**Background**

Injection moulders trim gates and sprues while the take-out robot still holds the moulding. They need a pneumatic cutting nipper that rides on the robot's tooling or bolts into a cutting station. We machine small pneumatic tools from bar and sell them through automation dealers, who also stock spare blades. We expect to sell 1,500 a year.

**Goals**

- Cutting force of 2,744 N at the root of the cutting edges, at 6 bar. It must also run at 5 bar.
- Cut sprues of 8 mm in soft plastic and 5 mm in hard. Open at least 15 mm at the tips, with at least 24 mm of edge.
- Trim flush on a flat moulding face that continues under the tool.
- Close within 0.3 s, and open by itself when the air is vented.
- Let a user change blades with hand tools, without opening the air cylinder.

**Constraints**

- One air line, 8 mm tube, from behind or from the side. Dealers stock R1/8 fittings (ISO 7-1). Nothing electric.
- At most 1.5 kg with its mounting. Without the mounting, at most 65 x 65 mm in section and 260 mm from tips to air connection.
- The robot's mounting plate lies parallel to the moulding face within 5 degrees. It takes M6 screws in pairs 30 mm apart, or in a row at 15 mm pitch. The tool needs at least 25 mm of fore-and-aft setting.
- Cutting stations hold the bare tool from any of four sides, by M5 screws on 60 x 46 mm.
- Robot moves of 3 g, vertically and in and out of the mould.
- 5 to 60 °C, filtered air. The host machine guards the jaws.
- Works cost of at most 110 euros. Tooling money covers one dedicated set of forming dies, and one fitter assembles at a bench.

## Design

Lengths along the tool count from the jaw pivot.

**What the cut asks for**

1. The force target sets the size. With the edge's root 36 mm ahead of the pivot, 2,744 N needs 99 N m on each jaw. A stalled cut at 6 bar is the worst case for jaws and pivot. A 3 g robot move on top of gravity, four times the tool's weight, is the worst case for the bracket.

2. The edges run from 36 to 60 mm ahead of the pivot, rising at 29 degrees, which gives 24/cos 29° = 27 mm of edge. Each jaw opens 8.5 degrees. The gap is 2 x 60 x sin 8.5° = 17.7 mm at the tips and 10.6 mm at the root, so an 8 mm sprue enters fully.

**Getting 99 N m from one air line**

3. A single-acting piston with a return spring needs one line and opens when vented. A double-acting one needs a second line and stays shut if its air fails.

4. The bore is 50 mm: 1,963 mm² gives 980 N at 5 bar and 1,180 N at 6 bar. A 40 mm bore gives 754 N at 6 bar, and only about 1,720 N at the edge.

5. The piston pushes a hollow cone over the jaw tails and wedges them together. A toggle could do this too, but it adds links and pins, and must be taken apart to change blades. Tails simply slide out of a cone.

6. The cone has 15 degrees a side. When shut, the spring takes 120 N and the seal about 30 N. With friction at 0.1, each tail gets 515 N x (cos 15° − 0.1 sin 15°)/(sin 15° + 0.1 cos 15°) = 1,360 N. At 83 mm that is 113 N m. The off-centre push, pivot friction and jaw spring take about 7 N m, which leaves about 2,940 N at the root.
   - 20 degrees would give about 2,300 N.
   - 16 degrees would give about 2,790 N, but only about 2,700 N if friction rose to 0.11.
   - 12 degrees would need a stroke of about 57 mm and a longer cone, which together use up the 260 mm.
   - 15 degrees needs 45 mm of stroke. It is well above the 5.7 degree friction angle, so the cone frees itself.

**Keeping the cutting load out of the aluminium**

7. The jaws cross in a half lap on one pivot. Uncrossed jaws would need two pivots, each passing 1,360 + 2,940 = 4,300 N into the body. Here a hollow steel rivet carries that load from jaw to jaw, and the pin through it passes only the 1,030 N piston thrust to the cheeks.

8. The lower jaw turns on the rivet's 16 mm journal, with about 6.2 mm of bearing length: 4,300/(16 x 6.2) = 43 MPa on average, against about 100 MPa for slow, greased, hardened steel. The cut twists the jaws and loads the journal's ends more, so its wear is to be tested. The rivet is pressed into the upper jaw up to a shoulder, so setting its lip cannot change the end play.

9. The jaws are O1 tool steel, 17 mm thick. The highest stress, at the roots of bevel and lap, is estimated at 780 MPa against a pulsating limit of about 920 MPa, still to be tested.

**Lying flat on the moulding**

10. The edges meet; they do not pass. With passing blades, one underside would stand off the moulding.

11. The moulding's plane continues down and back under the tool. A full 56 mm square nose would hit it, so the cheeks are only 36 mm high there. They clear the plane by 2.8 mm.

**One bar as cylinder, fork and mount**

12. The body is one piece of 6061-T6, 56 mm square. A liner and a separate fork would cost more and need aligning. The bore leaves 3 mm of wall, 1.7 mm beside the cap's seal, and 1.3 mm at the drilled ends of the M5 holes, where the hoop stress is at most 0.6 x 25/1.3 = 12 MPa, against a yield of about 240 MPa.

13. M5 holes on 60 x 46 mm repeat on four faces. One pair of faces is shifted 10 mm along the body, because the holes would otherwise meet in the corners.

14. The aluminium piston runs directly in the anodised, greased bore, with no guide ring. This saves mass and a part.

15. The screwed rear cap is the piston's rear stop. It has a rear and a side Rp1/8 port; a plug closes the one not in use.

**Holding it on the robot**

16. The bracket is 4 mm 5052-H32 sheet with one bend of 32.5 degrees. Its arm is 3.5 degrees from parallel to the cutting plane. A machined block would be heavier and dearer. Slots give 28.5 mm of setting.

17. A window in the arm lets a socket reach the pivot nut. The strips beside it are the weakest section: 47 N x 120 mm = 5.6 N m over 25.5 x 4²/6 = 68 mm³ gives 83 MPa, against a yield of about 160 MPa.

**Making 1,500 a year**

- Jaws: drop forged, milled, hardened and ground. They are the wearing parts and sell as spares, so they get the one pair of dies.
- Body: sawn from square bar, bored and threaded, milled from four sides, anodised. This needs no dies.
- Cap and piston: turned 6061-T6, anodised.
- Cone and rivet: turned 16MnCr5, case-hardened and ground, with the rivet's lip annealed. Pin: turned 42CrMo4, induction hardened.
- Bracket: laser-cut and bent. Springs: coiled wire.
- Bought: screws, washer, lock nut, O-rings, plug and push-in fitting.

**Assembly and blade change**

1. Put the return spring into the body from the rear.
2. Press the cone into the piston, fit the O-ring, grease, and insert.
3. Hold the piston down with a rod through the cap's open port, and screw the cap home with a face spanner.
4. Fit plug and air fitting with sealant.
5. Join the jaws with the rivet, flare its lip and insert the jaw spring.
6. Slide the blade set into the fork, push the pin up, and tighten its nut to 3 N m.
7. Fit the bracket with four M5 screws.

For new blades, only the nut, washer and pin come out. Cone, rivet, pin and bore are greased again.

**Check against the brief**

- Force: 2,940 N calculated at 6 bar, about 2,370 N at 5 bar. Not shown yet: it is met on paper only while friction stays within 0.12. At 0.11 each tail gets 1,320 N, which leaves (109.6 − 7.1)/0.036 = 2,850 N. By the same sum 0.12 leaves only about 2,750 N, so the force must be measured. If it falls short, the cone must be slimmer, such as 14 degrees with about 48.5 mm of stroke.
- Sprues of 8 and 5 mm: the opening is met; severing is to be tested.
- Tip opening 17.7 mm, edge 27 mm: met.
- Flush cut on a continuing face: met, with 2.8 mm under the nose.
- Closing: 45 mm at 180 mm/s = 0.25 s, to be tested with the host's valve.
- Opening when vented: to be tested. The jaw spring gives about 16 N x 26/60 = 7 N at the tips, and sticky plastic may still hold them. It has 0.7 mm wire, as 0.6 mm would give only 3.5 N; the difference costs only 8 x 26/36 = 6 N at the root. It has 13 coils, because 15 would go solid as the jaws shut. At the rear stop the return spring has 39 N left, against about 30 N from the seal.
- Blade change: met with an 8 mm socket and a screwdriver, as the spare is the riveted set and the cap stays on.
- Air line: met at the rear. The side port points wherever the cap's thread stops; if that is upwards, the bracket's base blocks its fitting when the tool is set forwards. The elbow named under Size cures this too, as the base never reaches behind the cap.
- Mass: estimated at 1.2 to 1.3 kg, met.
- Size: 56 x 56 mm and 231.5 mm, met with the air fitting at the rear. At the side, the fitting reaches 43.5 mm from the axis, outside the 65 mm section: missed. A swivel elbow in the rear port must replace the side port; one that clears the cap, lets a spanner reach its hexagon above the 7 mm deep well, and keeps within 32.5 mm of the axis and the 260 mm has still to be chosen.
- Robot plate: 3.5 degrees, both M6 patterns and 28.5 mm of setting, met. Station pattern: met.
- 3 g: 83 MPa is below yield, but fatigue isn't shown. The sheet bears about 115 MPa reversed, and the window's 2.5 mm corners raise the stress; by how much must be worked out before release. A hand push of about 90 N at the same lever would bend the arm. Both stay open, and may call for thicker sheet.
- 5 to 60 °C: to be tested.
- Cost: not costed; it must be worked out against the 110 euros before release. The one-piece body, the unlined bore, the sheet bracket and the single pair of dies serve it.

**Still open**

- Force: to be measured, with a slimmer cone if it falls short.
- Bracket: fatigue at 3 g and a hand push, which may call for thicker sheet.
- Cost: to be worked out before release.
- Elbow: it holds up only the use of side air. The model that follows doesn't have it yet.

design.py (build123d, millimetres) builds the pieces and their assembly, and ends with product, the parts list, where each made piece names the folder of its shop programs. Its other words: bodies: what moves as one, the first standing still; joins: how the copies of a body hold; joints: a tree, each at 0 in the pose drawn; holds_by: the pair that keeps a setting, or hand, or load; stops: copies that meet at the end of a range; followers: pushed along until they touch; springs: their two ends; order: each copy with the way it comes from, and how far; show: about six seconds of the product at work; stands: false if it is held, hung or bolted down; mounted: what a wall, door or bench holds; set: formed after fitting; part_of: the larger machine; yearly: how many are made in a year; spec: the ratings, loads, sizes and flows of such a product; drives: what moves each axis; tools: tool points with their payload; tolerances: datums, sizes and fits that matter, by piece.

FILE: design.py
"""Single-acting pneumatic sprue nipper with a square body and an angled fixing bracket.

Air behind the piston drives a hollow cone over the tails of two crossed jaws, which shut edge to edge.
Lengths along x count from the jaw pivot towards the rear cap.
"""
from math import cos, hypot, radians, sin, sqrt, tan

from build123d import *


# Body
SIDE = 56
NOSE_X, SQUARE_X, BODY_END = -10.5, 21, 137.5
NOSE_W, NOSE_CORNER = 33, 1
CHEEKS, CHEEK_R = 36, 12  # over both cheeks, and their sweep into the square
FORK_W, FORK_X, FORK_LEAD = 17.15, 33, 0.5
CORNER_L, CORNER_ANGLE = 6, 30  # turned chamfer on the four rear corners
CROSS_D, CROSS_X, CROSS_PITCH = 5.5, 26, 40
MOUNT_L, MOUNT_W = 60, 46
SIDE_MOUNT_X, TOP_MOUNT_X = 45, 55  # repeated on the far side and the underside
MOUNT_D, MOUNT_PITCH, MOUNT_DEPTH, MOUNT_DRILLED = 5, 0.8, 10, 12  # depths
BORE, SEAT_X, BORE_END = 50, 36, 123  # cylinder, from the spring's seat on
NEST_D, NEST_L = 48, 5  # centres the return spring's front end, and keeps its coils off the seal's track
BORE_LEAD = 2  # ramp that takes the piston's O-ring in
THROAT_D, THROAT_X = 41, 32  # lets the tails through
THREAD_D, THREAD_PITCH, THREAD_END = 52, 1, 126  # M52 x 1 for the cap
MOUTH_D, MOUTH_L, MOUTH_LEAD = 52.6, 4, 1  # seat of the cap's O-ring, and its ramp
PIVOT_D, SPIGOT_HOLE = 8, 6  # in the lower and in the upper cheek
HEAD_SEAT_D, HEAD_SEAT_DEPTH = 13, 2.5  # in the lower cheek
LEAD = 0.5  # lead-in chamfers
HOLE_LEAD = 0.3
THREAD_LEAD = 0.75  # chamfer on an outside thread, in pitches
DRILL_POINT = 140

# Rear cap
CAP_L, CAP_D = 21, 48
FLANGE_D, FLANGE_L, FLANGE_TAPER, FLANGE_BLEND = 55, 3, 5, 5
SPIGOT_L = 12
PILOT_D, PILOT_L = 50.7, 2  # enters the thread's core first, so that the fine thread starts square
CAP_RING, CAP_CORD, CAP_GROOVE_D, CAP_GROOVE_W = 50, 1.5, 50.3, 2.15  # 15 to 27 % squeeze over all tolerances
LAND_D, LAND_L = MOUTH_D - 0.1, 1  # backs the O-ring
RECESS_D, RECESS_DEPTH = 44, 14
CHAMBER_D = 30  # joins both ports
WELL_D, WELL_DEPTH = 16, 7  # takes the fitting's foot
PORT_D, PORT_PITCH, PORT_DRILL, PORT_L = 9.728, 0.907, 8.6, 6.5  # Rp1/8, ISO 7-1: fitting and plug seal in the thread of either port, and need no face
SIDE_PORT_Z, SIDE_PORT_ANGLE, SIDE_PORT_L, SIDE_PORT_DRILLED = 10.5, 39, 10.5, 12.5  # depths
SPOT_D, SPOT_DEPTH = 12, 0.5  # starts the drill
REAR_D, REAR_PITCH, REAR_SPAN, REAR_DEPTH, REAR_DRILLED = 6, 1, 38, 12, 14.5  # for mounting and a face spanner

# Piston
PISTON_D, PISTON_L = BORE - 0.1, 19  # 0.05 to 0.12 of play after anodising
PISTON_RING, PISTON_CORD = 45, 2.65  # ISO 3601
GROOVE_D, GROOVE_W, GROOVE_Z = 45.3, 3.6, 12  # 11 % squeeze; the long front land is in the bore before the O-ring passes the cap's thread
REGISTER_D, REGISTER_L = 40.6, 4  # centres the return spring's rear end
HOLLOW_D, HOLLOW_Z = 36, 16.5
BOSS_D, BOSS_L = 28, 16.5
SOCKET_D = 20

# Cone
CONE_ANGLE = 15  # a side
CONE_MOUTH, CONE_SMALL, CONE_L = 36.4, 9, 57  # leaves 5 mm of stroke past shut, for flexing tails and worn edges
CONE_D, CONE_BAND, CONE_WAIST = 39, 8, 40  # the band stiffens the mouth
CONE_PRESS = 0.06  # twice the bands of H7 and h5

# Jaws, drawn shut: the head lies on +y, the tail on -y
JAW_T, JAW_OPEN = 17, 8.5
JAW_TIP, TIP_W, TIP_DROP, HEAD_W = -60, 13, 1, 19
NOSE_BLEND, WIDEST_X, BACK_X = (-45, 17.7), -30, -2
HUB_R, THROAT_R, CROTCH_R = 15.5, 2.2, 6.5
WEB_R = CROTCH_R  # a cut at the tips twists the lower jaw, so a wide web fills its throat up to the lap's floor
EDGE_ROOT, RELIEF = -36, 0.6  # all that lies behind the sharp edges stands back, so that honed edges still meet
HEEL_X, HEEL_R, RISE = -33.5, 10, 29  # the flush underside
BEVEL, BACK_BREAK = 45, 0.4  # the cutting edge, whose bevel runs out in the hollow's root radius, and the chamfer along the back
SHOULDER_X, CREST_X, CREST_ANGLE, NOTCH_R = -25, -44, 17, 3.2
SCOOP_D, SCOOP_AXIS, SCOOP_FLOOR, SCOOP_R = 29, 16.8, 1, 1  # above the underside, and along it from the heel
LAP_HEAD_R, LAP_HEAD_X, LAP_TAIL_R, LAP_ROOT = 16.8, -10.5, 20, 1
EASE_R, EASE_ROOT = 21, 3  # the cut twists the upper jaw, so its lap's wall lies clear of the throat, with a wide root: 630 MPa at 6 bar
PAD_D, PAD_H, LAP_PLAY = 24.5, 0.3, 0.02  # ground thrust face
HIP, WAIST = (9, -15.2), (17, -12.5)
TAIL_GAP, TAIL_END = 1.5, (89, -8)
TAIL_AXIS, TAIL_TAPER, CROWN_R, CROWN_END = -1, 12, 30, 30  # the tail's end is round about this y, and crowned between these angles
TOUCH_X, TOUCH_R = 83, 5  # where the cone bears on the shut tail
POCKET_X, POCKET_D, POCKET_Y = 26, 7, 10.5  # for the jaw spring, in line when the jaws are open
GRIP_D, GRIP_L = 6.3, 1.5  # the pocket's floor grips the spring's end coils, so that it stays in a loose blade set
HUB_BORE, HUB_RECESS, HUB_RECESS_DEPTH = 16, 19.5, 1.5  # lower jaw: runs on the rivet, under its head
SHANK_BORE, SINK_DEPTH = 13, 1.3  # upper jaw: holds the rivet

# Hollow shoulder rivet. It is pressed into the upper jaw up to its shoulder, and only its thin lip is flared.
# Its ground journal gives the lower jaw 0.02 to 0.06 of end play, however hard the lip is set.
JOURNAL_D, RIVET_SHANK_D = HUB_BORE - 0.03, SHANK_BORE + 0.03
RIVET_HEAD, HEAD_PLAY, RIVET_SUNK = 19, 0.02, 0.2  # both ends lie under the jaws' faces
RIVET_ROOT, RIVET_BREAK = 0.5, 0.2  # radius at head and shoulder, and the shoulder's chamfer
LIP_BORE, LIP_Z = 11, 6  # the lip is annealed after the quench, to 25 HRC at most

# Pivot pin. The nut clamps the upper cheek alone, against the pin's shoulder; the head stands clear, so the fork is never squeezed.
PIN_D, PIN_SPIGOT_D, PIN_SPIGOT_L, PIN_BREAK = PIVOT_D - 0.04, SPIGOT_HOLE - 0.04, 6.5, 0.15
PIN_THREAD_D, PIN_PITCH, PIN_THREAD_L = 5, 0.8, 9
PIN_NECK_D, PIN_NECK_L, PIN_CENTRE = 3.9, 2, 1.5
PIN_HEAD_D, PIN_HEAD_H, PIN_HEAD_CLEAR, PIN_SLOT_W, PIN_SLOT_DEPTH = 11, 4, 0.5, 1.6, 1.8

# Springs
RETURN_WIRE, RETURN_D, RETURN_COILS, RETURN_FREE = 2.8, 47, 4, 92  # 39 to 120 N; shot-peened; EN 15800 grade 1, +-0.5 across; it swells by 0.5 when pressed
OPENER_WIRE, OPENER_D, OPENER_COILS, OPENER_FREE = 0.7, 6.5, 13, 29.5  # 8 to 16 N

# Bracket: the base's lengths count from the bend line on its upper face, and so do the arm's
SHEET, BEND_R, BEND_ANGLE, BEND_X = 4, 5, 32.5, 21.5
BASE_L, BASE_R = 107, 6
SLOT_W, SLOT_ROWS, SLOTS = 5.5, 5, ((6.5, 54), (59, 100))
ARM_L, ARM_TIP_W, ARM_R = 116.5, 42, 3
WINDOW, WINDOW_W, WINDOW_R = (6, 71.5), (29, 22), 2.5
FIX_D, FIX_SLOT, FIX_SPAN = 6.5, (72.5, 112), 30  # for M6 screws
FIX_FIRST, FIX_PITCH, FIX_COUNT = 79, 15, 3

# Bought parts
SCREW_L, SCREW_HEAD_D, SCREW_HEAD_H, SCREW_KEY, SCREW_SOCKET = 12, 8.5, 5, 4, 2.5  # ISO 4762 M5
WASHER_BORE, WASHER_ROOT, WASHER_D, WASHER_T, WASHER_TEETH = 5.3, 7.8, 10, 0.6, 8  # DIN 6797 A, M5; its teeth are drawn flat
NUT_AF, NUT_HEX_H, NUT_H, NUT_COLLAR = 8, 4.7, 6.2, 7.5  # ISO 7040 M5
PLUG_L, PLUG_KEY, PLUG_SOCKET, PLUG_SINK, PLUG_PROUD = 8, 5, 4, 1.2, 0.5  # DIN 906 R1/8; its taper thread is drawn parallel
TUBE_SEAT, TUBE_DEPTH = 8.2, 13  # for 8 mm tube, ISO 14743
FITTING_THREAD_L, FITTING_STAND = 8, 3  # R1/8, ISO 7-1, and how much of it stays out of the port; its taper is drawn parallel
FITTING_D, FITTING_H, FITTING_R = 13.8, 14.5, 1.8
FITTING_FOOT, FITTING_KEY = 2, 5  # the conical foot clears the cap's flange at the side port; it is turned by a hexagon inside
COLLAR_D, COLLAR_T, COLLAR_GAP, SLEEVE_D, SLEEVE_L = 13.6, 1.5, 1, 9.8, 4
BARB_D, BARB_L = 10.8, 1  # keeps the collar in the fitting

# Places that follow from the sizes
AXIS_Z = SIDE / 2
WEDGE = radians(CONE_ANGLE)
SWEEP_X = SQUARE_X - sqrt(CHEEK_R**2 - (CHEEK_R - (SIDE - CHEEKS) / 2) ** 2)
SLOT_PITCH = MOUNT_W / (SLOT_ROWS - 1)
BEND_SETBACK = BEND_R * tan(radians(BEND_ANGLE / 2))
CONE_DEPTH = (CONE_MOUTH - CONE_SMALL) / 2 / tan(WEDGE)
SHANK_D = SOCKET_D + CONE_PRESS
RELIEF_X = EDGE_ROOT + sqrt(CROTCH_R**2 - (CROTCH_R - RELIEF) ** 2)
RIVET_END, RIVET_SHOULDER, RIVET_NECK = JAW_T / 2 - RIVET_SUNK, LAP_PLAY / 2, HUB_RECESS_DEPTH - JAW_T / 2 - HEAD_PLAY
PIN_Z = HEAD_SEAT_DEPTH - PIN_HEAD_CLEAR - CHEEKS / 2
PIN_SHANK_L = FORK_W / 2 - PIN_Z
PIN_L = PIN_SHANK_L + PIN_SPIGOT_L + PIN_NECK_L + PIN_THREAD_L
BEVEL_START = SCOOP_FLOOR + SCOOP_R
EDGE_END = (HEEL_X - JAW_TIP) / cos(radians(RISE))
EDGE_PLANE = Plane((HEEL_X, 0, -JAW_T / 2), x_dir=(0, -1, 0), z_dir=(-cos(radians(RISE)), 0, sin(radians(RISE))))


def crown(angle, stock=0):
    """The (x, radius) at which the tail's crown leans by this angle."""
    lean, r = radians(angle), CROWN_R + stock
    return TOUCH_X - CROWN_R * sin(WEDGE) + r * sin(lean), TOUCH_R - CROWN_R * cos(WEDGE) + r * cos(lean)


def cone_mouth_x(opening):
    """Where the cone's mouth stands when it touches the tails of jaws that are open by this angle."""
    x, r = crown(CONE_ANGLE + opening)
    touch = Vector(x, TAIL_AXIS - r).rotate(Axis.Z, -opening)
    return touch.X - (CONE_MOUTH / 2 + touch.Y) / tan(WEDGE)


CONE_X = cone_mouth_x(JAW_OPEN)
STROKE = CONE_X - cone_mouth_x(0)
PISTON_X = BODY_END - SPIGOT_L - PISTON_L
SOCKET_FLOOR = round(CONE_X + CONE_L - PISTON_X, 2)
WELL_Z = CAP_L - WELL_DEPTH
FITTING_X = BODY_END + WELL_Z + FITTING_STAND
CAP_THREAD_Z = -LAND_L - CAP_GROOVE_W
RETURN_L = PISTON_X - SEAT_X
OPENER_L = 2 * POCKET_Y
REACH_OUT = TOP_MOUNT_X - MOUNT_D / 2 - BEND_X - SLOTS[0][0]
REACH_IN = BEND_X + SLOTS[1][1] - TOP_MOUNT_X - MOUNT_L - MOUNT_D / 2
UP, DOWN = (Align.CENTER, Align.CENTER, Align.MIN), (Align.CENTER, Align.CENTER, Align.MAX)


def mount_holes(first_x):
    return [(x, y) for x in (first_x, first_x + MOUNT_L) for y in (-MOUNT_W / 2, MOUNT_W / 2)]


def turned(points):
    """A solid of revolution about z, from (radius, z) points."""
    with BuildPart() as solid:
        with BuildSketch(Plane.XZ):
            with BuildLine():
                Polyline(points, close=True)
            make_face()
        revolve(axis=Axis.Z)
    return solid.part


def corner_at(sketch, point):
    return sketch.vertices().sort_by_distance((*point, 0))[0]


def tapped_hole(d, drill, depth, drilled):
    """What countersink, tap and drill take away below z = 0."""
    point = drill / 2 / tan(radians(DRILL_POINT / 2))
    return turned([(0, 0), (d / 2 + HOLE_LEAD, 0), (d / 2, -HOLE_LEAD), (d / 2, -depth), (drill / 2, -depth), (drill / 2, -drilled), (0, -drilled - point)])


def body_plan():
    """Half of the nose, seen from above, from the corner of its end to the full square."""
    slope = (SIDE - NOSE_W) / 2 / (SQUARE_X - NOSE_X)
    return [(NOSE_X, NOSE_W / 2 - NOSE_CORNER), (NOSE_X + NOSE_CORNER, NOSE_W / 2 + slope * NOSE_CORNER), (SQUARE_X, SIDE / 2)]


def body_bore():
    """The cylinder as (radius, x), from the mouth inwards."""
    thread_x, core = BODY_END - MOUTH_L, (THREAD_D - THREAD_PITCH) / 2
    return [(MOUTH_D / 2 + LEAD, BODY_END), (MOUTH_D / 2, BODY_END - MOUTH_LEAD), (MOUTH_D / 2, thread_x + LEAD), (THREAD_D / 2, thread_x),
            (THREAD_D / 2, THREAD_END), (core, THREAD_END), (core, BORE_END + BORE_LEAD), (BORE / 2, BORE_END),
            (BORE / 2, SEAT_X + NEST_L + BORE_LEAD), (NEST_D / 2, SEAT_X + NEST_L), (NEST_D / 2, SEAT_X), (THROAT_D / 2, SEAT_X), (THROAT_D / 2, THROAT_X)]


def make_body():
    corner_r = hypot(SIDE, SIDE) / 2
    slope = tan(radians(CORNER_ANGLE))
    with BuildPart() as body:
        with BuildSketch():
            half = [*body_plan(), (BODY_END, SIDE / 2)]
            Polygon(*[(x, -y) for x, y in half], *half[::-1], align=None)
        extrude(amount=SIDE / 2, both=True)
        with BuildSketch(Plane.XZ):  # cheeks and fork
            with BuildLine():
                Polyline((SQUARE_X, SIDE / 2), (NOSE_X, SIDE / 2), (NOSE_X, CHEEKS / 2), (SWEEP_X, CHEEKS / 2))
                RadiusArc((SWEEP_X, CHEEKS / 2), (SQUARE_X, SIDE / 2), -CHEEK_R)
            make_face()
            Polygon((NOSE_X, 0), (FORK_X, 0), (FORK_X, FORK_W / 2), (NOSE_X + FORK_LEAD, FORK_W / 2), (NOSE_X, FORK_W / 2 + FORK_LEAD), align=None)
            mirror(about=Plane.XZ)
        extrude(amount=SIDE, both=True, mode=Mode.SUBTRACT)
        with BuildSketch():  # cylinder and rear corners
            Polygon((THROAT_X, 0), (BODY_END, 0), *[(x, r) for r, x in body_bore()], align=None)
            Polygon((BODY_END - CORNER_L - 1, corner_r + slope), (BODY_END, corner_r - CORNER_L * slope), (BODY_END, corner_r + slope), align=None)
        revolve(axis=Axis.X, mode=Mode.SUBTRACT)
        mount = tapped_hole(MOUNT_D, MOUNT_D - MOUNT_PITCH, MOUNT_DEPTH, MOUNT_DRILLED)
        for turn, first_x in ((0, TOP_MOUNT_X), (90, SIDE_MOUNT_X), (180, TOP_MOUNT_X), (270, SIDE_MOUNT_X)):
            with Locations(Rot(turn, 0, 0)), Locations(*[(x, y, SIDE / 2) for x, y in mount_holes(first_x)]):
                add(mount, mode=Mode.SUBTRACT)
        for turn in (90, 270):
            with Locations(Rot(turn, 0, 0)), Locations(*[(CROSS_X, y, SIDE / 2) for y in (-CROSS_PITCH / 2, CROSS_PITCH / 2)]):
                CounterSinkHole(CROSS_D / 2, CROSS_D / 2 + HOLE_LEAD, SIDE / 2 + 1, 90)
        Hole(SPIGOT_HOLE / 2)
        with Locations(Location((0, 0, -CHEEKS / 2), (180, 0, 0))):
            Hole(HEAD_SEAT_D / 2, HEAD_SEAT_DEPTH)
            with Locations((0, 0, -HEAD_SEAT_DEPTH)):
                CounterSinkHole(PIVOT_D / 2, PIVOT_D / 2 + LEAD, CHEEKS / 2, 90)
    return body.part


def cap_pilot():
    """The spigot's end as (radius, z), up to the first full thread."""
    step = PILOT_L - SPIGOT_L
    return [(PILOT_D / 2 - LEAD, -SPIGOT_L), (PILOT_D / 2, LEAD - SPIGOT_L), (PILOT_D / 2, step), (THREAD_D / 2, step + (THREAD_D - PILOT_D) / 2)]


def make_rear_cap():
    """z = 0 is the face that seats on the body; the side port lies on +x."""
    floor = RECESS_DEPTH - SPIGOT_L
    with BuildPart() as cap:
        with BuildSketch(Plane.XZ) as section:
            Polygon((RECESS_D / 2 + LEAD, -SPIGOT_L), *cap_pilot(),
                    (THREAD_D / 2, CAP_THREAD_Z), (CAP_GROOVE_D / 2, CAP_THREAD_Z), (CAP_GROOVE_D / 2, -LAND_L), (LAND_D / 2, -LAND_L), (LAND_D / 2, 0),
                    (FLANGE_D / 2, 0), (FLANGE_D / 2, FLANGE_L), (CAP_D / 2, FLANGE_L + FLANGE_TAPER), (CAP_D / 2, CAP_L - LEAD), (CAP_D / 2 - LEAD, CAP_L),
                    (WELL_D / 2 + LEAD, CAP_L), (WELL_D / 2, CAP_L - LEAD), (WELL_D / 2, WELL_Z),
                    (PORT_D / 2 + HOLE_LEAD, WELL_Z), (PORT_D / 2, WELL_Z - HOLE_LEAD), (PORT_D / 2, WELL_Z - PORT_L), (CHAMBER_D / 2, WELL_Z - PORT_L),
                    (CHAMBER_D / 2, floor), (RECESS_D / 2, floor), (RECESS_D / 2, LEAD - SPIGOT_L), align=None)
            fillet(corner_at(section, (CAP_D / 2, FLANGE_L + FLANGE_TAPER)), FLANGE_BLEND)
        revolve(axis=Axis.Z)
        with Locations(Location((CAP_D / 2 - SPOT_DEPTH, 0, SIDE_PORT_Z), (0, 90, 0))):
            Cylinder(SPOT_D / 2, FLANGE_D - CAP_D, align=UP, mode=Mode.SUBTRACT)
            add(tapped_hole(PORT_D, PORT_DRILL, SIDE_PORT_L, SIDE_PORT_DRILLED), mode=Mode.SUBTRACT)
        with Locations((0, REAR_SPAN / 2, CAP_L), (0, -REAR_SPAN / 2, CAP_L)):
            add(tapped_hole(REAR_D, REAR_D - REAR_PITCH, REAR_DEPTH, REAR_DRILLED), mode=Mode.SUBTRACT)
    return cap.part


def make_piston():
    """z = 0 is the spring's seat; the air acts from +z."""
    r, end = PISTON_D / 2, PISTON_L + BOSS_L
    with BuildPart() as piston:
        with BuildSketch(Plane.XZ):
            Polygon((0, SOCKET_FLOOR), (SOCKET_D / 2, SOCKET_FLOOR), (SOCKET_D / 2, HOLLOW_Z + LEAD), (SOCKET_D / 2 + LEAD, HOLLOW_Z),
                    (HOLLOW_D / 2, HOLLOW_Z), (HOLLOW_D / 2, LEAD - REGISTER_L), (HOLLOW_D / 2 + LEAD, -REGISTER_L),
                    (REGISTER_D / 2 - LEAD, -REGISTER_L), (REGISTER_D / 2, LEAD - REGISTER_L), (REGISTER_D / 2, 0), (r - LEAD, 0), (r, LEAD),
                    (r, GROOVE_Z), (GROOVE_D / 2, GROOVE_Z), (GROOVE_D / 2, GROOVE_Z + GROOVE_W), (r, GROOVE_Z + GROOVE_W),
                    (r, PISTON_L - LEAD), (r - LEAD, PISTON_L), (BOSS_D / 2, PISTON_L), (BOSS_D / 2, end - LEAD), (BOSS_D / 2 - LEAD, end), (0, end), align=None)
        revolve(axis=Axis.Z)
    return piston.part


def cone_outside():
    """The cone's outer skin as (radius, z), from the mouth to the end of the shank."""
    return [(CONE_D / 2 - HOLE_LEAD, 0), (CONE_D / 2, 2 * LEAD), (CONE_D / 2, CONE_BAND), (SHANK_D / 2, CONE_WAIST),
            (SHANK_D / 2, CONE_L - 2 * LEAD), (SHANK_D / 2 - LEAD, CONE_L)]


def make_cone():
    """z = 0 is the mouth."""
    with BuildPart() as cone:
        with BuildSketch(Plane.XZ):
            Polygon((CONE_MOUTH / 2, 0), *cone_outside(), (CONE_SMALL / 2, CONE_L), (CONE_SMALL / 2, CONE_DEPTH), align=None)
        revolve(axis=Axis.Z)
    return cone.part


def jaw_plan(throat_r=THROAT_R):
    """A jaw seen along the pivot."""
    throat = (-sqrt(HUB_R**2 - RELIEF**2), RELIEF)
    crotch = (sqrt(HUB_R**2 - TAIL_GAP**2), -TAIL_GAP)
    with BuildSketch() as plan:
        with BuildLine():
            Line(throat, (RELIEF_X, RELIEF))
            TangentArc((RELIEF_X, RELIEF), (EDGE_ROOT, 0), tangent=(-1, 0))
            Polyline((EDGE_ROOT, 0), (JAW_TIP, 0), (JAW_TIP, TIP_W))
            flank = Line((WIDEST_X, HEAD_W), NOSE_BLEND)
            TangentArc(NOSE_BLEND, (JAW_TIP, TIP_W), tangent=flank % 1)
            Line((WIDEST_X, HEAD_W), (BACK_X, HEAD_W))
            TangentArc((BACK_X, HEAD_W), crotch, tangent=(1, 0))
            Polyline(crotch, (TAIL_END[0], -TAIL_GAP), TAIL_END, WAIST, HIP, (0, -HUB_R))
            RadiusArc((0, -HUB_R), throat, HUB_R)
        make_face()
        fillet(corner_at(plan, throat), throat_r)
        for corner in (crotch, WAIST, HIP):
            fillet(corner_at(plan, corner), CROTCH_R)
    return plan.sketch


def lap_plan(head_r, root):
    """What is taken out of half the thickness, to let the other jaw cross."""
    reach = 2 * HEAD_W
    head_corner = (LAP_HEAD_X, sqrt(head_r**2 - LAP_HEAD_X**2))
    with BuildSketch() as lap:
        with BuildLine():
            Polyline((LAP_TAIL_R, 0), (LAP_TAIL_R, reach), (LAP_HEAD_X, reach), head_corner)
            RadiusArc(head_corner, (-head_r, 0), -head_r)
            Polyline((-head_r, 0), (-head_r, -LAP_TAIL_R), (0, -LAP_TAIL_R))
            RadiusArc((0, -LAP_TAIL_R), (LAP_TAIL_R, 0), -LAP_TAIL_R)
        make_face()
        fillet(corner_at(lap, head_corner), root)
    return lap.sketch


def jaw_lap(side, head_r, root):
    with BuildPart() as lap:
        extrude(Plane.XY.offset(-side * PAD_H) * lap_plan(head_r, root), amount=JAW_T, dir=(0, 0, side))
        fillet(lap.edges().group_by(Axis.Z)[0 if side > 0 else -1], root)
    return lap.part


def over_web():
    """What is taken out above the lower jaw's web, to let the upper jaw's head shut."""
    with BuildPart() as room:
        with Locations((-HUB_R, RELIEF, -PAD_H)):
            Box(2 * WEB_R, WEB_R, JAW_T, align=(Align.CENTER, Align.MAX, Align.MIN))
        fillet(room.edges().group_by(Axis.Z)[0].sort_by(Axis.Y)[-1], LAP_ROOT)
    return room.part


def jaw_notch():
    """Where the crest, falling to the rear, meets the shoulder, which stands square to the edge."""
    rise, crest = tan(radians(RISE)), tan(radians(CREST_ANGLE))
    drop = (SHOULDER_X - CREST_X) * crest / (1 + rise * crest)
    return SHOULDER_X - drop * rise, JAW_T / 2 - drop


def jaw_side():
    """A jaw seen from its side: flush underside, crest, notch and shoulder."""
    top, rise, notch = JAW_T / 2, tan(radians(RISE)), jaw_notch()
    with BuildSketch() as side:
        Polygon((HEEL_X, -top), (TAIL_END[0], -top), (TAIL_END[0], top), (SHOULDER_X, top), notch, (CREST_X, top),
                (JAW_TIP, top - TIP_DROP), (JAW_TIP, (HEEL_X - JAW_TIP) * rise - top), align=None)
        fillet(corner_at(side, notch), NOTCH_R)
        fillet(corner_at(side, (HEEL_X, -top)), HEEL_R)
    return side.sketch


def jaw_bore(lap_side):
    """The hole for the rivet as (radius, z), from below: a bearing with a recess in the lower jaw, a press fit with a countersink in the upper."""
    pad, face = LAP_PLAY / 2, JAW_T / 2
    if lap_side > 0:
        r, floor = HUB_BORE / 2, HUB_RECESS_DEPTH - face
        return [(HUB_RECESS / 2, -face), (HUB_RECESS / 2, floor), (r + LEAD, floor), (r, floor + LEAD), (r, -pad - HOLE_LEAD), (r + HOLE_LEAD, -pad)]
    r = SHANK_BORE / 2
    return [(r + LEAD, pad), (r, pad + LEAD), (r, face - SINK_DEPTH), (r + SINK_DEPTH, face)]


def jaw(lap_side):
    """A jaw with its head on +y, and its lap cut from above (1) or from below (-1)."""
    with BuildPart() as scoop:
        with Locations(EDGE_PLANE * Pos(0, SCOOP_AXIS, SCOOP_FLOOR)):
            Cylinder(SCOOP_D / 2, EDGE_END, align=UP)
        fillet(scoop.edges().filter_by(GeomType.CIRCLE).sort_by(Axis.X)[-1], SCOOP_R)
    with BuildPart() as bevel:
        with BuildSketch(EDGE_PLANE.offset(SCOOP_FLOOR)):
            width = SCOOP_D / 4
            rise = tan(radians(BEVEL))
            Polygon((width, -width * rise), (width, width * rise), (-width, width * rise), align=None)
        extrude(amount=EDGE_END + SCOOP_R)
        fillet(bevel.faces().sort_by(Axis(EDGE_PLANE.origin, EDGE_PLANE.z_dir))[0].edges().sort_by(SortBy.LENGTH)[-1], SCOOP_R)
    with BuildPart() as part:
        extrude(jaw_plan(WEB_R if lap_side > 0 else THROAT_R), amount=JAW_T / 2, both=True)
        extrude(Plane.XZ * jaw_side(), amount=2 * HEAD_W, both=True, mode=Mode.INTERSECT)
        back = [edge for edge in part.edges() if all(v.Y >= TIP_W - 0.01 and v.Z > jaw_notch()[1] for v in edge.vertices()) and edge.bounding_box().size.X > 0.1]
        chamfer(back, BACK_BREAK)
        with BuildSketch(Plane.XY.shift_origin((0, TAIL_AXIS, 0))):  # the tail's crowned end
            with BuildLine():
                start, end, front = crown(TAIL_TAPER), crown(CROWN_END), JAW_TIP - 1
                Polyline(end, (end[0], 0), (front, 0), (front, start[1] + (start[0] - front) * tan(radians(TAIL_TAPER))), start)
                RadiusArc(start, end, CROWN_R)
            make_face()
        revolve(axis=Axis((0, TAIL_AXIS, 0), (1, 0, 0)), mode=Mode.INTERSECT)
        add(scoop.part, mode=Mode.SUBTRACT)
        add(bevel.part, mode=Mode.SUBTRACT)
        add(jaw_lap(lap_side, LAP_HEAD_R, LAP_ROOT), mode=Mode.SUBTRACT)
        add(over_web() if lap_side > 0 else jaw_lap(lap_side, EASE_R, EASE_ROOT), mode=Mode.SUBTRACT)
        with BuildSketch(Plane.XY.offset(-lap_side * PAD_H)):
            Circle(PAD_D / 2)
        extrude(amount=lap_side * (PAD_H - LAP_PLAY / 2))
        with BuildSketch(Plane.XZ):  # for the rivet
            bore = jaw_bore(lap_side)
            Polygon((0, bore[0][1]), *bore, (0, bore[-1][1]), align=None)
        revolve(axis=Axis.Z, mode=Mode.SUBTRACT)
        with Locations(Rot(0, 0, JAW_OPEN) * Location((POCKET_X, 0, 0), (-90, 0, 0))):
            Cylinder(POCKET_D / 2, POCKET_Y - GRIP_L, align=DOWN, mode=Mode.SUBTRACT)
            Cylinder(GRIP_D / 2, POCKET_Y, align=DOWN, mode=Mode.SUBTRACT)
    return part.part


def make_lower_jaw():
    return jaw(1)


def make_upper_jaw():
    with BuildPart() as upper:
        add(mirror(jaw(-1), about=Plane.XZ, mode=Mode.PRIVATE))
    return upper.part


def rivet(lip):
    """The rivet with a lip of these (radius, z) points, from outside to inside; z = 0 is the middle of the blade set."""
    bore, head, journal, shank = PIVOT_D / 2, RIVET_HEAD / 2, JOURNAL_D / 2, RIVET_SHANK_D / 2
    with BuildPart() as part:
        with BuildSketch(Plane.XZ) as section:
            Polygon((LIP_BORE / 2, LIP_Z), (bore, LIP_Z), (bore, LEAD - RIVET_END), (bore + LEAD, -RIVET_END), (head, -RIVET_END), (head, RIVET_NECK), (journal, RIVET_NECK),
                    (journal, RIVET_SHOULDER - RIVET_BREAK), (journal - RIVET_BREAK, RIVET_SHOULDER), (shank, RIVET_SHOULDER), *lip, align=None)
            for root in ((journal, RIVET_NECK), (shank, RIVET_SHOULDER)):
                fillet(corner_at(section, root), RIVET_ROOT)
        revolve(axis=Axis.Z)
    return part.part


def make_hollow_rivet():
    """As set: the lip is flared into the upper jaw's countersink."""
    flare, outer, inner = SINK_DEPTH - RIVET_SUNK, RIVET_SHANK_D / 2, LIP_BORE / 2
    return rivet([(outer, RIVET_END - flare), (outer + flare, RIVET_END), (inner + flare, RIVET_END), (inner, RIVET_END - flare)])


def make_pivot_pin():
    """z = 0 is the face under the head; the thread points to +z."""
    with BuildPart() as pin:
        Cylinder(PIN_HEAD_D / 2, PIN_HEAD_H, align=DOWN)
        chamfer(pin.edges().sort_by(Axis.Z)[0], LEAD)
        Cylinder(PIN_D / 2, PIN_SHANK_L, align=UP)
        chamfer(pin.edges().sort_by(Axis.Z)[-1], PIN_BREAK)
        Cylinder(PIN_SPIGOT_D / 2, PIN_SHANK_L + PIN_SPIGOT_L, align=UP)
        chamfer(pin.edges().sort_by(Axis.Z)[-1], LEAD)
        Cylinder(PIN_NECK_D / 2, PIN_L, align=UP)
        with Locations((0, 0, PIN_L)):
            Cylinder(PIN_THREAD_D / 2, PIN_THREAD_L, align=DOWN)
        chamfer(pin.faces().sort_by(Axis.Z)[-1].edges(), THREAD_LEAD * PIN_PITCH)
        with Locations((0, 0, PIN_L)):
            Cone(0, PIN_CENTRE * tan(radians(30)), PIN_CENTRE, align=DOWN, mode=Mode.SUBTRACT)
        with Locations((0, 0, -PIN_HEAD_H)):
            Box(2 * PIN_HEAD_D, PIN_SLOT_W, PIN_SLOT_DEPTH, align=UP, mode=Mode.SUBTRACT)
    return pin.part


def coil(outer, wire, length):
    # the room that the fitted coils take
    with BuildPart() as spring:
        Cylinder(outer / 2, length, align=UP)
        Hole(outer / 2 - wire)
    return spring.part


def make_return_spring():
    return coil(RETURN_D, RETURN_WIRE, RETURN_L)


def make_jaw_spring():
    return coil(OPENER_D, OPENER_WIRE, OPENER_L)


def bracket_base():
    """The base in the flat; x counts from the bend line."""
    with BuildSketch() as base:
        with Locations((BEND_SETBACK, 0)):
            Rectangle(BASE_L - BEND_SETBACK, SIDE, align=(Align.MIN, Align.CENTER))
        fillet(base.vertices().group_by(Axis.X)[-1], BASE_R)
        for start, end in SLOTS:
            with Locations(((start + end) / 2, 0)), GridLocations(0, SLOT_PITCH, 1, SLOT_ROWS):
                SlotOverall(end - start, SLOT_W, mode=Mode.SUBTRACT)
    return base.sketch


def bracket_arm():
    """The arm in the flat; it reaches along -x from the bend line."""
    with BuildSketch() as window:
        half = [(-x, w / 2) for x, w in zip(WINDOW, WINDOW_W)]
        Polygon(*half, *[(x, -y) for x, y in half[::-1]], align=None)
        fillet(window.vertices(), WINDOW_R)
    with BuildSketch() as arm:
        Polygon((-BEND_SETBACK, SIDE / 2), (-ARM_L, ARM_TIP_W / 2), (-ARM_L, -ARM_TIP_W / 2), (-BEND_SETBACK, -SIDE / 2), align=None)
        fillet(arm.vertices().group_by(Axis.X)[0], ARM_R)
        add(window.sketch, mode=Mode.SUBTRACT)
        with Locations((-sum(FIX_SLOT) / 2, 0)), GridLocations(0, FIX_SPAN, 1, 2):
            SlotOverall(FIX_SLOT[1] - FIX_SLOT[0], FIX_D, mode=Mode.SUBTRACT)
        with Locations(*[(-FIX_FIRST - k * FIX_PITCH, 0) for k in range(FIX_COUNT)]):
            Circle(FIX_D / 2, mode=Mode.SUBTRACT)
    return arm.sketch


def make_bracket():
    """The origin lies on the underside of the base, below the bend line."""
    with BuildPart() as bracket:
        extrude(bracket_base(), amount=SHEET)
        with BuildSketch(Plane.YZ.offset(BEND_SETBACK)):
            Rectangle(SIDE, SHEET, align=(Align.CENTER, Align.MIN))
        revolve(axis=Axis((BEND_SETBACK, 0, SHEET + BEND_R), (0, 1, 0)), revolution_arc=BEND_ANGLE)
        with BuildSketch(Plane(Location((0, 0, SHEET), (0, BEND_ANGLE, 0)))):
            add(bracket_arm())
        extrude(amount=-SHEET)
    return bracket.part


def make_bracket_screw():
    with BuildPart() as screw:
        Cylinder(SCREW_HEAD_D / 2, SCREW_HEAD_H, align=UP)
        fillet(screw.edges().sort_by(Axis.Z)[-1], LEAD)
        Cylinder(MOUNT_D / 2, SCREW_L, align=DOWN)
        chamfer(screw.edges().sort_by(Axis.Z)[0], THREAD_LEAD * MOUNT_PITCH)
        with BuildSketch(Plane.XY.offset(SCREW_HEAD_H)):
            RegularPolygon(SCREW_KEY / 2, 6, major_radius=False)
        extrude(amount=-SCREW_SOCKET, mode=Mode.SUBTRACT)
    return screw.part


def make_toothed_washer():
    with BuildPart() as washer:
        with BuildSketch():
            Circle(WASHER_D / 2)
            Circle(WASHER_BORE / 2, mode=Mode.SUBTRACT)
            with PolarLocations(WASHER_ROOT / 2, WASHER_TEETH):
                Rectangle(WASHER_D - WASHER_ROOT, 2 * WASHER_T, align=(Align.MIN, Align.CENTER), mode=Mode.SUBTRACT)
        extrude(amount=WASHER_T)
    return washer.part


def make_lock_nut():
    corner = NUT_AF / 2 / cos(radians(30))
    with BuildPart() as nut:
        with BuildSketch():
            RegularPolygon(NUT_AF / 2, 6, major_radius=False)
        extrude(amount=NUT_HEX_H)
        add(turned([(0, 0), (NUT_AF / 2 - 0.1, 0), (corner + 0.1, LEAD), (corner + 0.1, NUT_HEX_H - LEAD), (NUT_AF / 2 - 0.1, NUT_HEX_H), (0, NUT_HEX_H)]), mode=Mode.INTERSECT)
        Cylinder(NUT_COLLAR / 2, NUT_H, align=UP)
        fillet(nut.edges().sort_by(Axis.Z)[-1], WASHER_T)
        Hole(PIN_THREAD_D / 2)
    return nut.part


def o_ring(bore, cord):
    with BuildPart() as ring:
        Torus((bore + cord) / 2, cord / 2)
    return ring.part


def make_piston_o_ring():
    return o_ring(PISTON_RING, PISTON_CORD)


def make_cap_o_ring():
    return o_ring(CAP_RING, CAP_CORD)


def make_port_plug():
    with BuildPart() as plug:
        Cylinder(PORT_D / 2, PLUG_L, align=DOWN)
        chamfer(plug.edges().filter_by(GeomType.CIRCLE), LEAD)
        with BuildSketch():
            RegularPolygon(PLUG_KEY / 2, 6, major_radius=False)
        extrude(amount=-PLUG_SOCKET, mode=Mode.SUBTRACT)
        Cone(PLUG_KEY / 2, PLUG_KEY / 2 + PLUG_SINK, PLUG_SINK, align=DOWN, mode=Mode.SUBTRACT)
    return plug.part


def make_air_fitting():
    with BuildPart() as fitting:
        Cylinder(FITTING_D / 2, FITTING_H, align=UP)
        fillet(fitting.edges().sort_by(Axis.Z)[-1], FITTING_R)
        chamfer(fitting.edges().sort_by(Axis.Z)[0], FITTING_FOOT)
        Cylinder(PORT_D / 2, FITTING_THREAD_L, align=DOWN)
        chamfer(fitting.edges().sort_by(Axis.Z)[0], LEAD)
        with BuildSketch():
            RegularPolygon(FITTING_KEY / 2, 6, major_radius=False)
        extrude(amount=FITTING_H, both=True, mode=Mode.SUBTRACT)
        with Locations((0, 0, FITTING_H)):
            CounterBoreHole(TUBE_SEAT / 2, SLEEVE_D / 2, SLEEVE_L, TUBE_DEPTH)
        with Locations((0, 0, FITTING_H - SLEEVE_L)):
            Cylinder(BARB_D / 2, COLLAR_GAP + BARB_L, align=UP, mode=Mode.SUBTRACT)
    return fitting.part


def make_release_collar():
    with BuildPart() as collar:
        with Locations((0, 0, FITTING_H + COLLAR_GAP)):
            Cylinder(COLLAR_D / 2, COLLAR_T, align=UP)
            fillet(collar.edges().filter_by(GeomType.CIRCLE), LEAD)
            Cylinder(SLEEVE_D / 2, SLEEVE_L, align=DOWN)
        with Locations((0, 0, FITTING_H + COLLAR_GAP - SLEEVE_L)):
            Cylinder(BARB_D / 2, BARB_L, align=UP)
        Hole(TUBE_SEAT / 2)
    return collar.part


def on_axis(x, turn=0):
    """A place on the bore's axis, with the piece's z pointing to the rear."""
    return Location((x, 0, AXIS_Z)) * Rot(turn, 0, 0) * Rot(0, 90, 0)

CAP_PLACE = on_axis(BODY_END, -90 - SIDE_PORT_ANGLE)
PLUG_WAY = [0, -cos(radians(SIDE_PORT_ANGLE)), sin(radians(SIDE_PORT_ANGLE))]

if __name__ == "__main__":
    screw = make_bracket_screw()
    assembly = Compound(children=[
        Location((BEND_X, 0, SIDE)) * make_bracket(),  # Bracket-1
        Location((0, 0, AXIS_Z)) * make_body(),  # Body-1
        *[Location((x, y, SIDE + SHEET)) * screw for x, y in mount_holes(TOP_MOUNT_X)],  # Bracket screw
        CAP_PLACE * make_rear_cap(),  # Rear cap-1
        on_axis(BODY_END - LAND_L - CAP_GROOVE_W / 2) * make_cap_o_ring(),  # Cap O-ring-1
        CAP_PLACE * Location((CAP_D / 2 + PLUG_PROUD, 0, SIDE_PORT_Z), (0, 90, 0)) * make_port_plug(),  # Port plug-1
        on_axis(FITTING_X) * make_air_fitting(),  # Air fitting-1
        on_axis(FITTING_X) * make_release_collar(),  # Release collar-1
        on_axis(PISTON_X) * make_piston(),  # Piston-1
        on_axis(PISTON_X + GROOVE_Z + GROOVE_W / 2) * make_piston_o_ring(),  # Piston O-ring-1
        on_axis(PISTON_X + SOCKET_FLOOR - CONE_L) * make_cone(),  # Cone-1
        on_axis(SEAT_X) * make_return_spring(),  # Return spring-1
        Location((0, 0, AXIS_Z), (0, 0, -JAW_OPEN)) * make_lower_jaw(),  # Lower jaw-1
        Location((0, 0, AXIS_Z), (0, 0, JAW_OPEN)) * make_upper_jaw(),  # Upper jaw-1
        Location((POCKET_X, -POCKET_Y, AXIS_Z), (-90, 0, 0)) * make_jaw_spring(),  # Jaw spring-1
        Location((0, 0, AXIS_Z)) * make_hollow_rivet(),  # Hollow rivet-1
        Location((0, 0, AXIS_Z + PIN_Z)) * make_pivot_pin(),  # Pivot pin-1
        Location((0, 0, AXIS_Z + CHEEKS / 2)) * make_toothed_washer(),  # Toothed washer-1
        Location((0, 0, AXIS_Z + CHEEKS / 2 + WASHER_T)) * make_lock_nut(),  # Lock nut-1
    ])

PIVOT, INLET = [0, 0, AXIS_Z], [FITTING_X + FITTING_H, 0, AXIS_Z]
REAR, FRONT, ABOVE, BELOW = [1, 0, 0], [-1, 0, 0], [0, 0, 1], [0, 0, -1]
FITTING = "push-in pneumatic fitting R1/8, 8 mm tube, straight, round body, hexagon socket 5, 10 bar"


def thread(male, d, pitch, start, end):
    return {"male": male, "d": d, "pitch": pitch, "from": start, "to": end}


product = {
    "name": "Pneumatic sprue nipper, robot end effector",
    "yearly": 1500,
    "part_of": "take-out robot of an injection moulding machine",
    "stands": False,
    "mounted": ["Bracket-1"],
    "pieces": {
        "Bracket": {"folder": "bracket", "material": "aluminium 5052-H32", "finish": "polished aluminium"},
        "Body": {"folder": "body", "material": "aluminium 6061-T6", "finish": "#dc5a0f anodised aluminium",
                 "threads": [thread(False, THREAD_D, THREAD_PITCH, [BODY_END - MOUTH_L, 0, 0], [THREAD_END, 0, 0])]},
        "Rear cap": {"folder": "rear_cap", "material": "aluminium 6061-T6", "finish": "#1b1c1e anodised aluminium",
                     "threads": [thread(True, THREAD_D, THREAD_PITCH, [0, 0, PILOT_L - SPIGOT_L], [0, 0, CAP_THREAD_Z])]},
        "Piston": {"folder": "piston", "material": "aluminium 6061-T6", "finish": "#6b6a62 anodised aluminium"},
        "Cone": {"folder": "cone", "material": "case-hardening steel 16MnCr5", "finish": "steel"},
        "Lower jaw": {"folder": "lower_jaw", "material": "tool steel O1", "finish": "#5c636b blackened steel"},
        "Upper jaw": {"folder": "upper_jaw", "material": "tool steel O1", "finish": "#5c636b blackened steel"},
        "Hollow rivet": {"folder": "hollow_rivet", "material": "case-hardening steel 16MnCr5", "finish": "steel", "set": True},
        "Pivot pin": {"folder": "pivot_pin", "material": "alloy steel 42CrMo4", "finish": "blackened steel"},
        "Return spring": {"folder": "return_spring", "material": "spring steel", "finish": "steel"},
        "Jaw spring": {"folder": "jaw_spring", "material": "spring steel", "finish": "steel"},
        "Bracket screw": {"bought": f"ISO4762 M{MOUNT_D}x{SCREW_L}", "finish": "blackened steel"},  # 1.5 N m, with medium thread lock
        "Toothed washer": {"bought": "toothed lock washer DIN 6797 A, M5", "material": "spring steel", "finish": "zinc steel", "grams": 0.2},
        "Lock nut": {"bought": f"ISO7040 M{PIN_THREAD_D}", "finish": "zinc steel"},  # 3 N m
        "Piston O-ring": {"bought": f"ORING {PISTON_RING}x{PISTON_CORD}", "material": "rubber NBR"},
        "Cap O-ring": {"bought": f"ORING {CAP_RING}x{CAP_CORD}", "material": "rubber NBR"},
        "Port plug": {"bought": "taper screw plug DIN906 R1/8, steel, hexagon socket 5", "material": "mild steel S235", "finish": "nickel", "grams": 3.6,
                      "threads": [{**thread(True, PORT_D, PORT_PITCH, [0, 0, 0], [0, 0, -PLUG_L]), "taper": "1:16"}]},  # with thread sealant
        "Air fitting": {"bought": FITTING, "material": "brass", "finish": "nickel", "grams": 12,
                        "threads": [{**thread(True, PORT_D, PORT_PITCH, [0, 0, 0], [0, 0, -FITTING_THREAD_L]), "taper": "1:16"}]},  # with thread sealant
        "Release collar": {"bought": FITTING, "material": "pom", "finish": "black plastic", "grams": 0.4},
    },
    "bodies": {  # each spring spans two bodies and is listed with the cylinder
        "bracket": ["Bracket-1"],
        "cylinder": ["Body-1", *[f"Bracket screw-{k}" for k in range(1, 5)], "Rear cap-1", "Cap O-ring-1", "Port plug-1", "Air fitting-1",
                     "Return spring-1", "Jaw spring-1", "Pivot pin-1", "Toothed washer-1", "Lock nut-1"],
        "piston": ["Piston-1", "Piston O-ring-1", "Cone-1"],
        "lower jaw": ["Lower jaw-1"],
        "upper jaw": ["Upper jaw-1", "Hollow rivet-1"],
        "collar": ["Release collar-1"],
    },
    "joins": [["Cone-1", "Piston-1", "press"], ["Hollow rivet-1", "Upper jaw-1", "press"], ["Hollow rivet-1", "Upper jaw-1", "stake"]],
    "joints": [
        {"name": "reach", "type": "slide", "on": "bracket", "moves": "cylinder", "at": [TOP_MOUNT_X, 0, SIDE], "axis": FRONT, "range": [-REACH_IN, REACH_OUT],
         "holds_by": ["Bracket screw-1", "Bracket-1"]},  # all four screws clamp it, and are slackened to set it
        {"name": "stroke", "type": "slide", "on": "cylinder", "moves": "piston", "at": [PISTON_X, 0, AXIS_Z], "axis": FRONT, "range": [0, STROKE]},
        {"name": "lower jaw", "type": "hinge", "on": "cylinder", "moves": "lower jaw", "at": PIVOT, "axis": ABOVE, "range": [0, JAW_OPEN]},
        {"name": "upper jaw", "type": "hinge", "on": "cylinder", "moves": "upper jaw", "at": PIVOT, "axis": BELOW, "range": [0, JAW_OPEN]},
        {"name": "tube release", "type": "slide", "on": "cylinder", "moves": "collar", "at": INLET, "axis": FRONT, "range": [0, COLLAR_GAP], "holds_by": "hand"},
    ],
    "stops": [
        {"joint": "reach", "at": -REACH_IN, "between": ["Bracket screw-3", "Bracket-1"]},
        {"joint": "reach", "at": REACH_OUT, "between": ["Bracket screw-1", "Bracket-1"]},
        {"joint": "stroke", "at": 0, "between": ["Piston-1", "Rear cap-1"]},
        {"joint": "stroke", "at": STROKE, "between": ["Cone-1", "Lower jaw-1"]},  # the edges meet, and the cone stands on both tails
    ],
    "followers": [
        {"joint": "lower jaw", "between": ["Lower jaw-1", "Cone-1"], "toward": -1},
        {"joint": "upper jaw", "between": ["Upper jaw-1", "Cone-1"], "toward": -1},
    ],
    "springs": [
        {"copy": "Return spring-1", "from": ["cylinder", [SEAT_X, 0, AXIS_Z]], "to": ["piston", [PISTON_X, 0, AXIS_Z]]},
        {"copy": "Jaw spring-1", "from": ["lower jaw", [POCKET_X, -POCKET_Y, AXIS_Z]], "to": ["upper jaw", [POCKET_X, POCKET_Y, AXIS_Z]]},
    ],
    # Supply: air at 5 to 6 bar from the host's spring-return 3/2 valve, by 8 mm tube into the air fitting. There is nothing electric.
    # The host guards the jaws. Its stop button vents the line, and the two springs open them.
    # Bore, piston O-ring, cone, rivet and pin run in lithium grease, which is renewed at each blade change; dry, the O-ring would drag too hard for the return spring.
    "drives": [{"joint": "stroke", "by": ["Body-1", "Piston-1"], "rated": 980, "peak": 1175, "speed": 180}],  # thrust at 5 and at 6 bar, of which spring and seal take 150 N when shut
    "tools": [{"on": "Lower jaw-1", "at": [-47, 7, AXIS_Z - 1], "payload_kg": 0}],
    "tolerances": {  # before coating
        "Body": {"general": "ISO 2768-mK", "features": [
            {"at": [PISTON_X, BORE / 2, 0], "size": "H8", "ra": 0.4},
            {"at": [BODY_END - MOUTH_L / 2, MOUTH_D / 2, 0], "size": "H8", "ra": 1.6},
            {"at": [SEAT_X + NEST_L / 2, NEST_D / 2, 0], "size": "H11"},
            {"at": [PIVOT_D / 2, 0, -FORK_W / 2 - 2], "size": "H7"},
            {"at": [SPIGOT_HOLE / 2, 0, FORK_W / 2 + 2], "size": "H7"},
            *[{"at": [SQUARE_X, 0, side * FORK_W / 2], "place": 0.02} for side in (1, -1)]]},
        "Rear cap": {"general": "ISO 2768-mK", "features": [
            {"at": [LAND_D / 2, 0, -LAND_L / 2], "size": "h8"},
            {"at": [CAP_GROOVE_D / 2, 0, -LAND_L - CAP_GROOVE_W / 2], "size": "h9", "ra": 1.6},
            {"at": [PILOT_D / 2, 0, PILOT_L / 2 - SPIGOT_L], "size": "h10"}]},
        "Piston": {"general": "ISO 2768-mK", "features": [
            *[{"at": [PISTON_D / 2, 0, z], "size": "h7", "ra": 0.8} for z in (GROOVE_Z / 2, PISTON_L - 2)],
            {"at": [GROOVE_D / 2, 0, GROOVE_Z + GROOVE_W / 2], "size": "h8"},
            {"at": [REGISTER_D / 2, 0, -REGISTER_L / 2], "size": "h11"},
            {"at": [SOCKET_D / 2, 0, SOCKET_FLOOR - 2], "size": "H7"}]},
        "Cone": {"general": "ISO 2768-mK", "features": [
            {"at": [SHANK_D / 2, 0, CONE_DEPTH], "size": "h5"},
            {"at": [CONE_D / 2, 0, CONE_BAND / 2], "size": "h11"}]},
        "Lower jaw": {"general": "ISO 2768-mK", "features": [
            {"at": [HUB_BORE / 2, 0, -JAW_T / 4], "size": "H6", "ra": 0.4},
            {"at": [PAD_D / 2 - 1, 0, -LAP_PLAY / 2], "place": 0.005},
            {"at": [RIVET_HEAD / 2 - LEAD, 0, HUB_RECESS_DEPTH - JAW_T / 2], "place": 0.005},
            {"at": [PAD_D / 2, 0, -JAW_T / 2], "place": 0.01}]},
        "Upper jaw": {"general": "ISO 2768-mK", "features": [
            {"at": [SHANK_BORE / 2, 0, JAW_T / 4], "size": "H6"},
            {"at": [PAD_D / 2 - 1, 0, LAP_PLAY / 2], "place": 0.005},
            {"at": [PAD_D / 2, 0, JAW_T / 2], "place": 0.01}]},
        "Hollow rivet": {"general": "ISO 2768-mK", "features": [
            {"at": [JOURNAL_D / 2, 0, -JAW_T / 4], "size": "h5", "ra": 0.4},
            {"at": [RIVET_SHANK_D / 2, 0, JAW_T / 4], "size": "h5"},
            {"at": [PIVOT_D / 2, 0, 0], "size": "H7"},
            {"at": [JOURNAL_D / 2 - LEAD, 0, RIVET_SHOULDER], "place": 0.005},
            {"at": [RIVET_HEAD / 2 - LEAD, 0, RIVET_NECK], "place": 0.005}]},
        "Pivot pin": {"general": "ISO 2768-mK", "features": [
            {"at": [PIN_D / 2, 0, PIN_SHANK_L / 2], "size": "h6", "ra": 0.4},
            {"at": [PIN_SPIGOT_D / 2, 0, PIN_SHANK_L + PIN_SPIGOT_L / 2], "size": "h6"}]},
    },
    "order": [
        {"put": ["Body-1"]},
        {"put": ["Return spring-1"], "from": REAR, "travel": 110},
        {"group": "piston", "steps": [
            {"put": ["Piston-1"]},
            {"put": ["Cone-1"], "from": FRONT, "travel": 40},
            {"put": ["Piston O-ring-1"], "from": REAR, "travel": 30}]},
        {"put": ["@piston"], "from": REAR, "travel": 65},  # it stands on the free spring, with its front land in the thread's core
        {"group": "cap", "steps": [
            {"put": ["Rear cap-1"]},
            {"put": ["Cap O-ring-1"], "from": FRONT, "travel": 20}]},
        {"put": ["@cap"], "from": REAR, "travel": 25},  # a 7 mm rod through its open port holds the piston down, while it is screwed home with low-strength thread lock
        {"put": ["Port plug-1"], "from": PLUG_WAY, "travel": 25},
        {"put": ["Air fitting-1", "Release collar-1"], "from": REAR, "travel": 25},
        {"group": "blade set", "steps": [
            {"put": ["Lower jaw-1"]},
            {"put": ["Upper jaw-1"], "from": ABOVE, "travel": 25},
            {"put": ["Hollow rivet-1"], "from": BELOW, "travel": 25},
            {"put": ["Jaw spring-1"], "from": ABOVE, "travel": 20}]},  # squeezed short to enter its pockets, and seated by shutting the jaws
        {"put": ["@blade set"], "from": FRONT, "travel": 110},
        {"put": ["Pivot pin-1"], "from": BELOW, "travel": 60},
        {"put": ["Toothed washer-1"], "from": ABOVE, "travel": 15},
        {"put": ["Lock nut-1"], "from": ABOVE, "travel": 15},
        {"put": ["Bracket-1"], "from": ABOVE, "travel": 20},
        {"put": [f"Bracket screw-{k}" for k in range(1, 5)], "from": ABOVE, "travel": 20},
    ],
    "show": [
        {"move": {"stroke": STROKE}, "seconds": 1},
        {"move": {"stroke": 0}, "seconds": 1},
        {"move": {"reach": REACH_OUT}, "seconds": 1},
        {"move": {"stroke": STROKE}, "seconds": 0.4},
        {"move": {"stroke": 0}, "seconds": 0.6},
        {"move": {"stroke": STROKE}, "seconds": 0.4},
        {"move": {"stroke": 0}, "seconds": 0.6},
        {"move": {"reach": 0}, "seconds": 1},
    ],
    "spec": {
        "grams": 1280,
        "size": [None, SIDE, None],
        "celsius": [5, 60],
        "flows": [{"of": "air", "bar": 6, "in": INLET, "out": [BODY_END - SPIGOT_L / 2, (BOSS_D + RECESS_D) / 4, AXIS_Z], "bore": 5}],  # "out" is the room behind the piston; the air leaves as it came
        "loads": [{"in": "Body-1", "bar": 6}],
        # The piston drives both jaws through the same angle, so their torques are summed on one
        "work": [{"drive": "stroke", "by": "fluid", "out": "lower jaw", "travel": JAW_OPEN, "newtons": 2 * 2744 * -EDGE_ROOT, "rated": 1175}],
    },
}
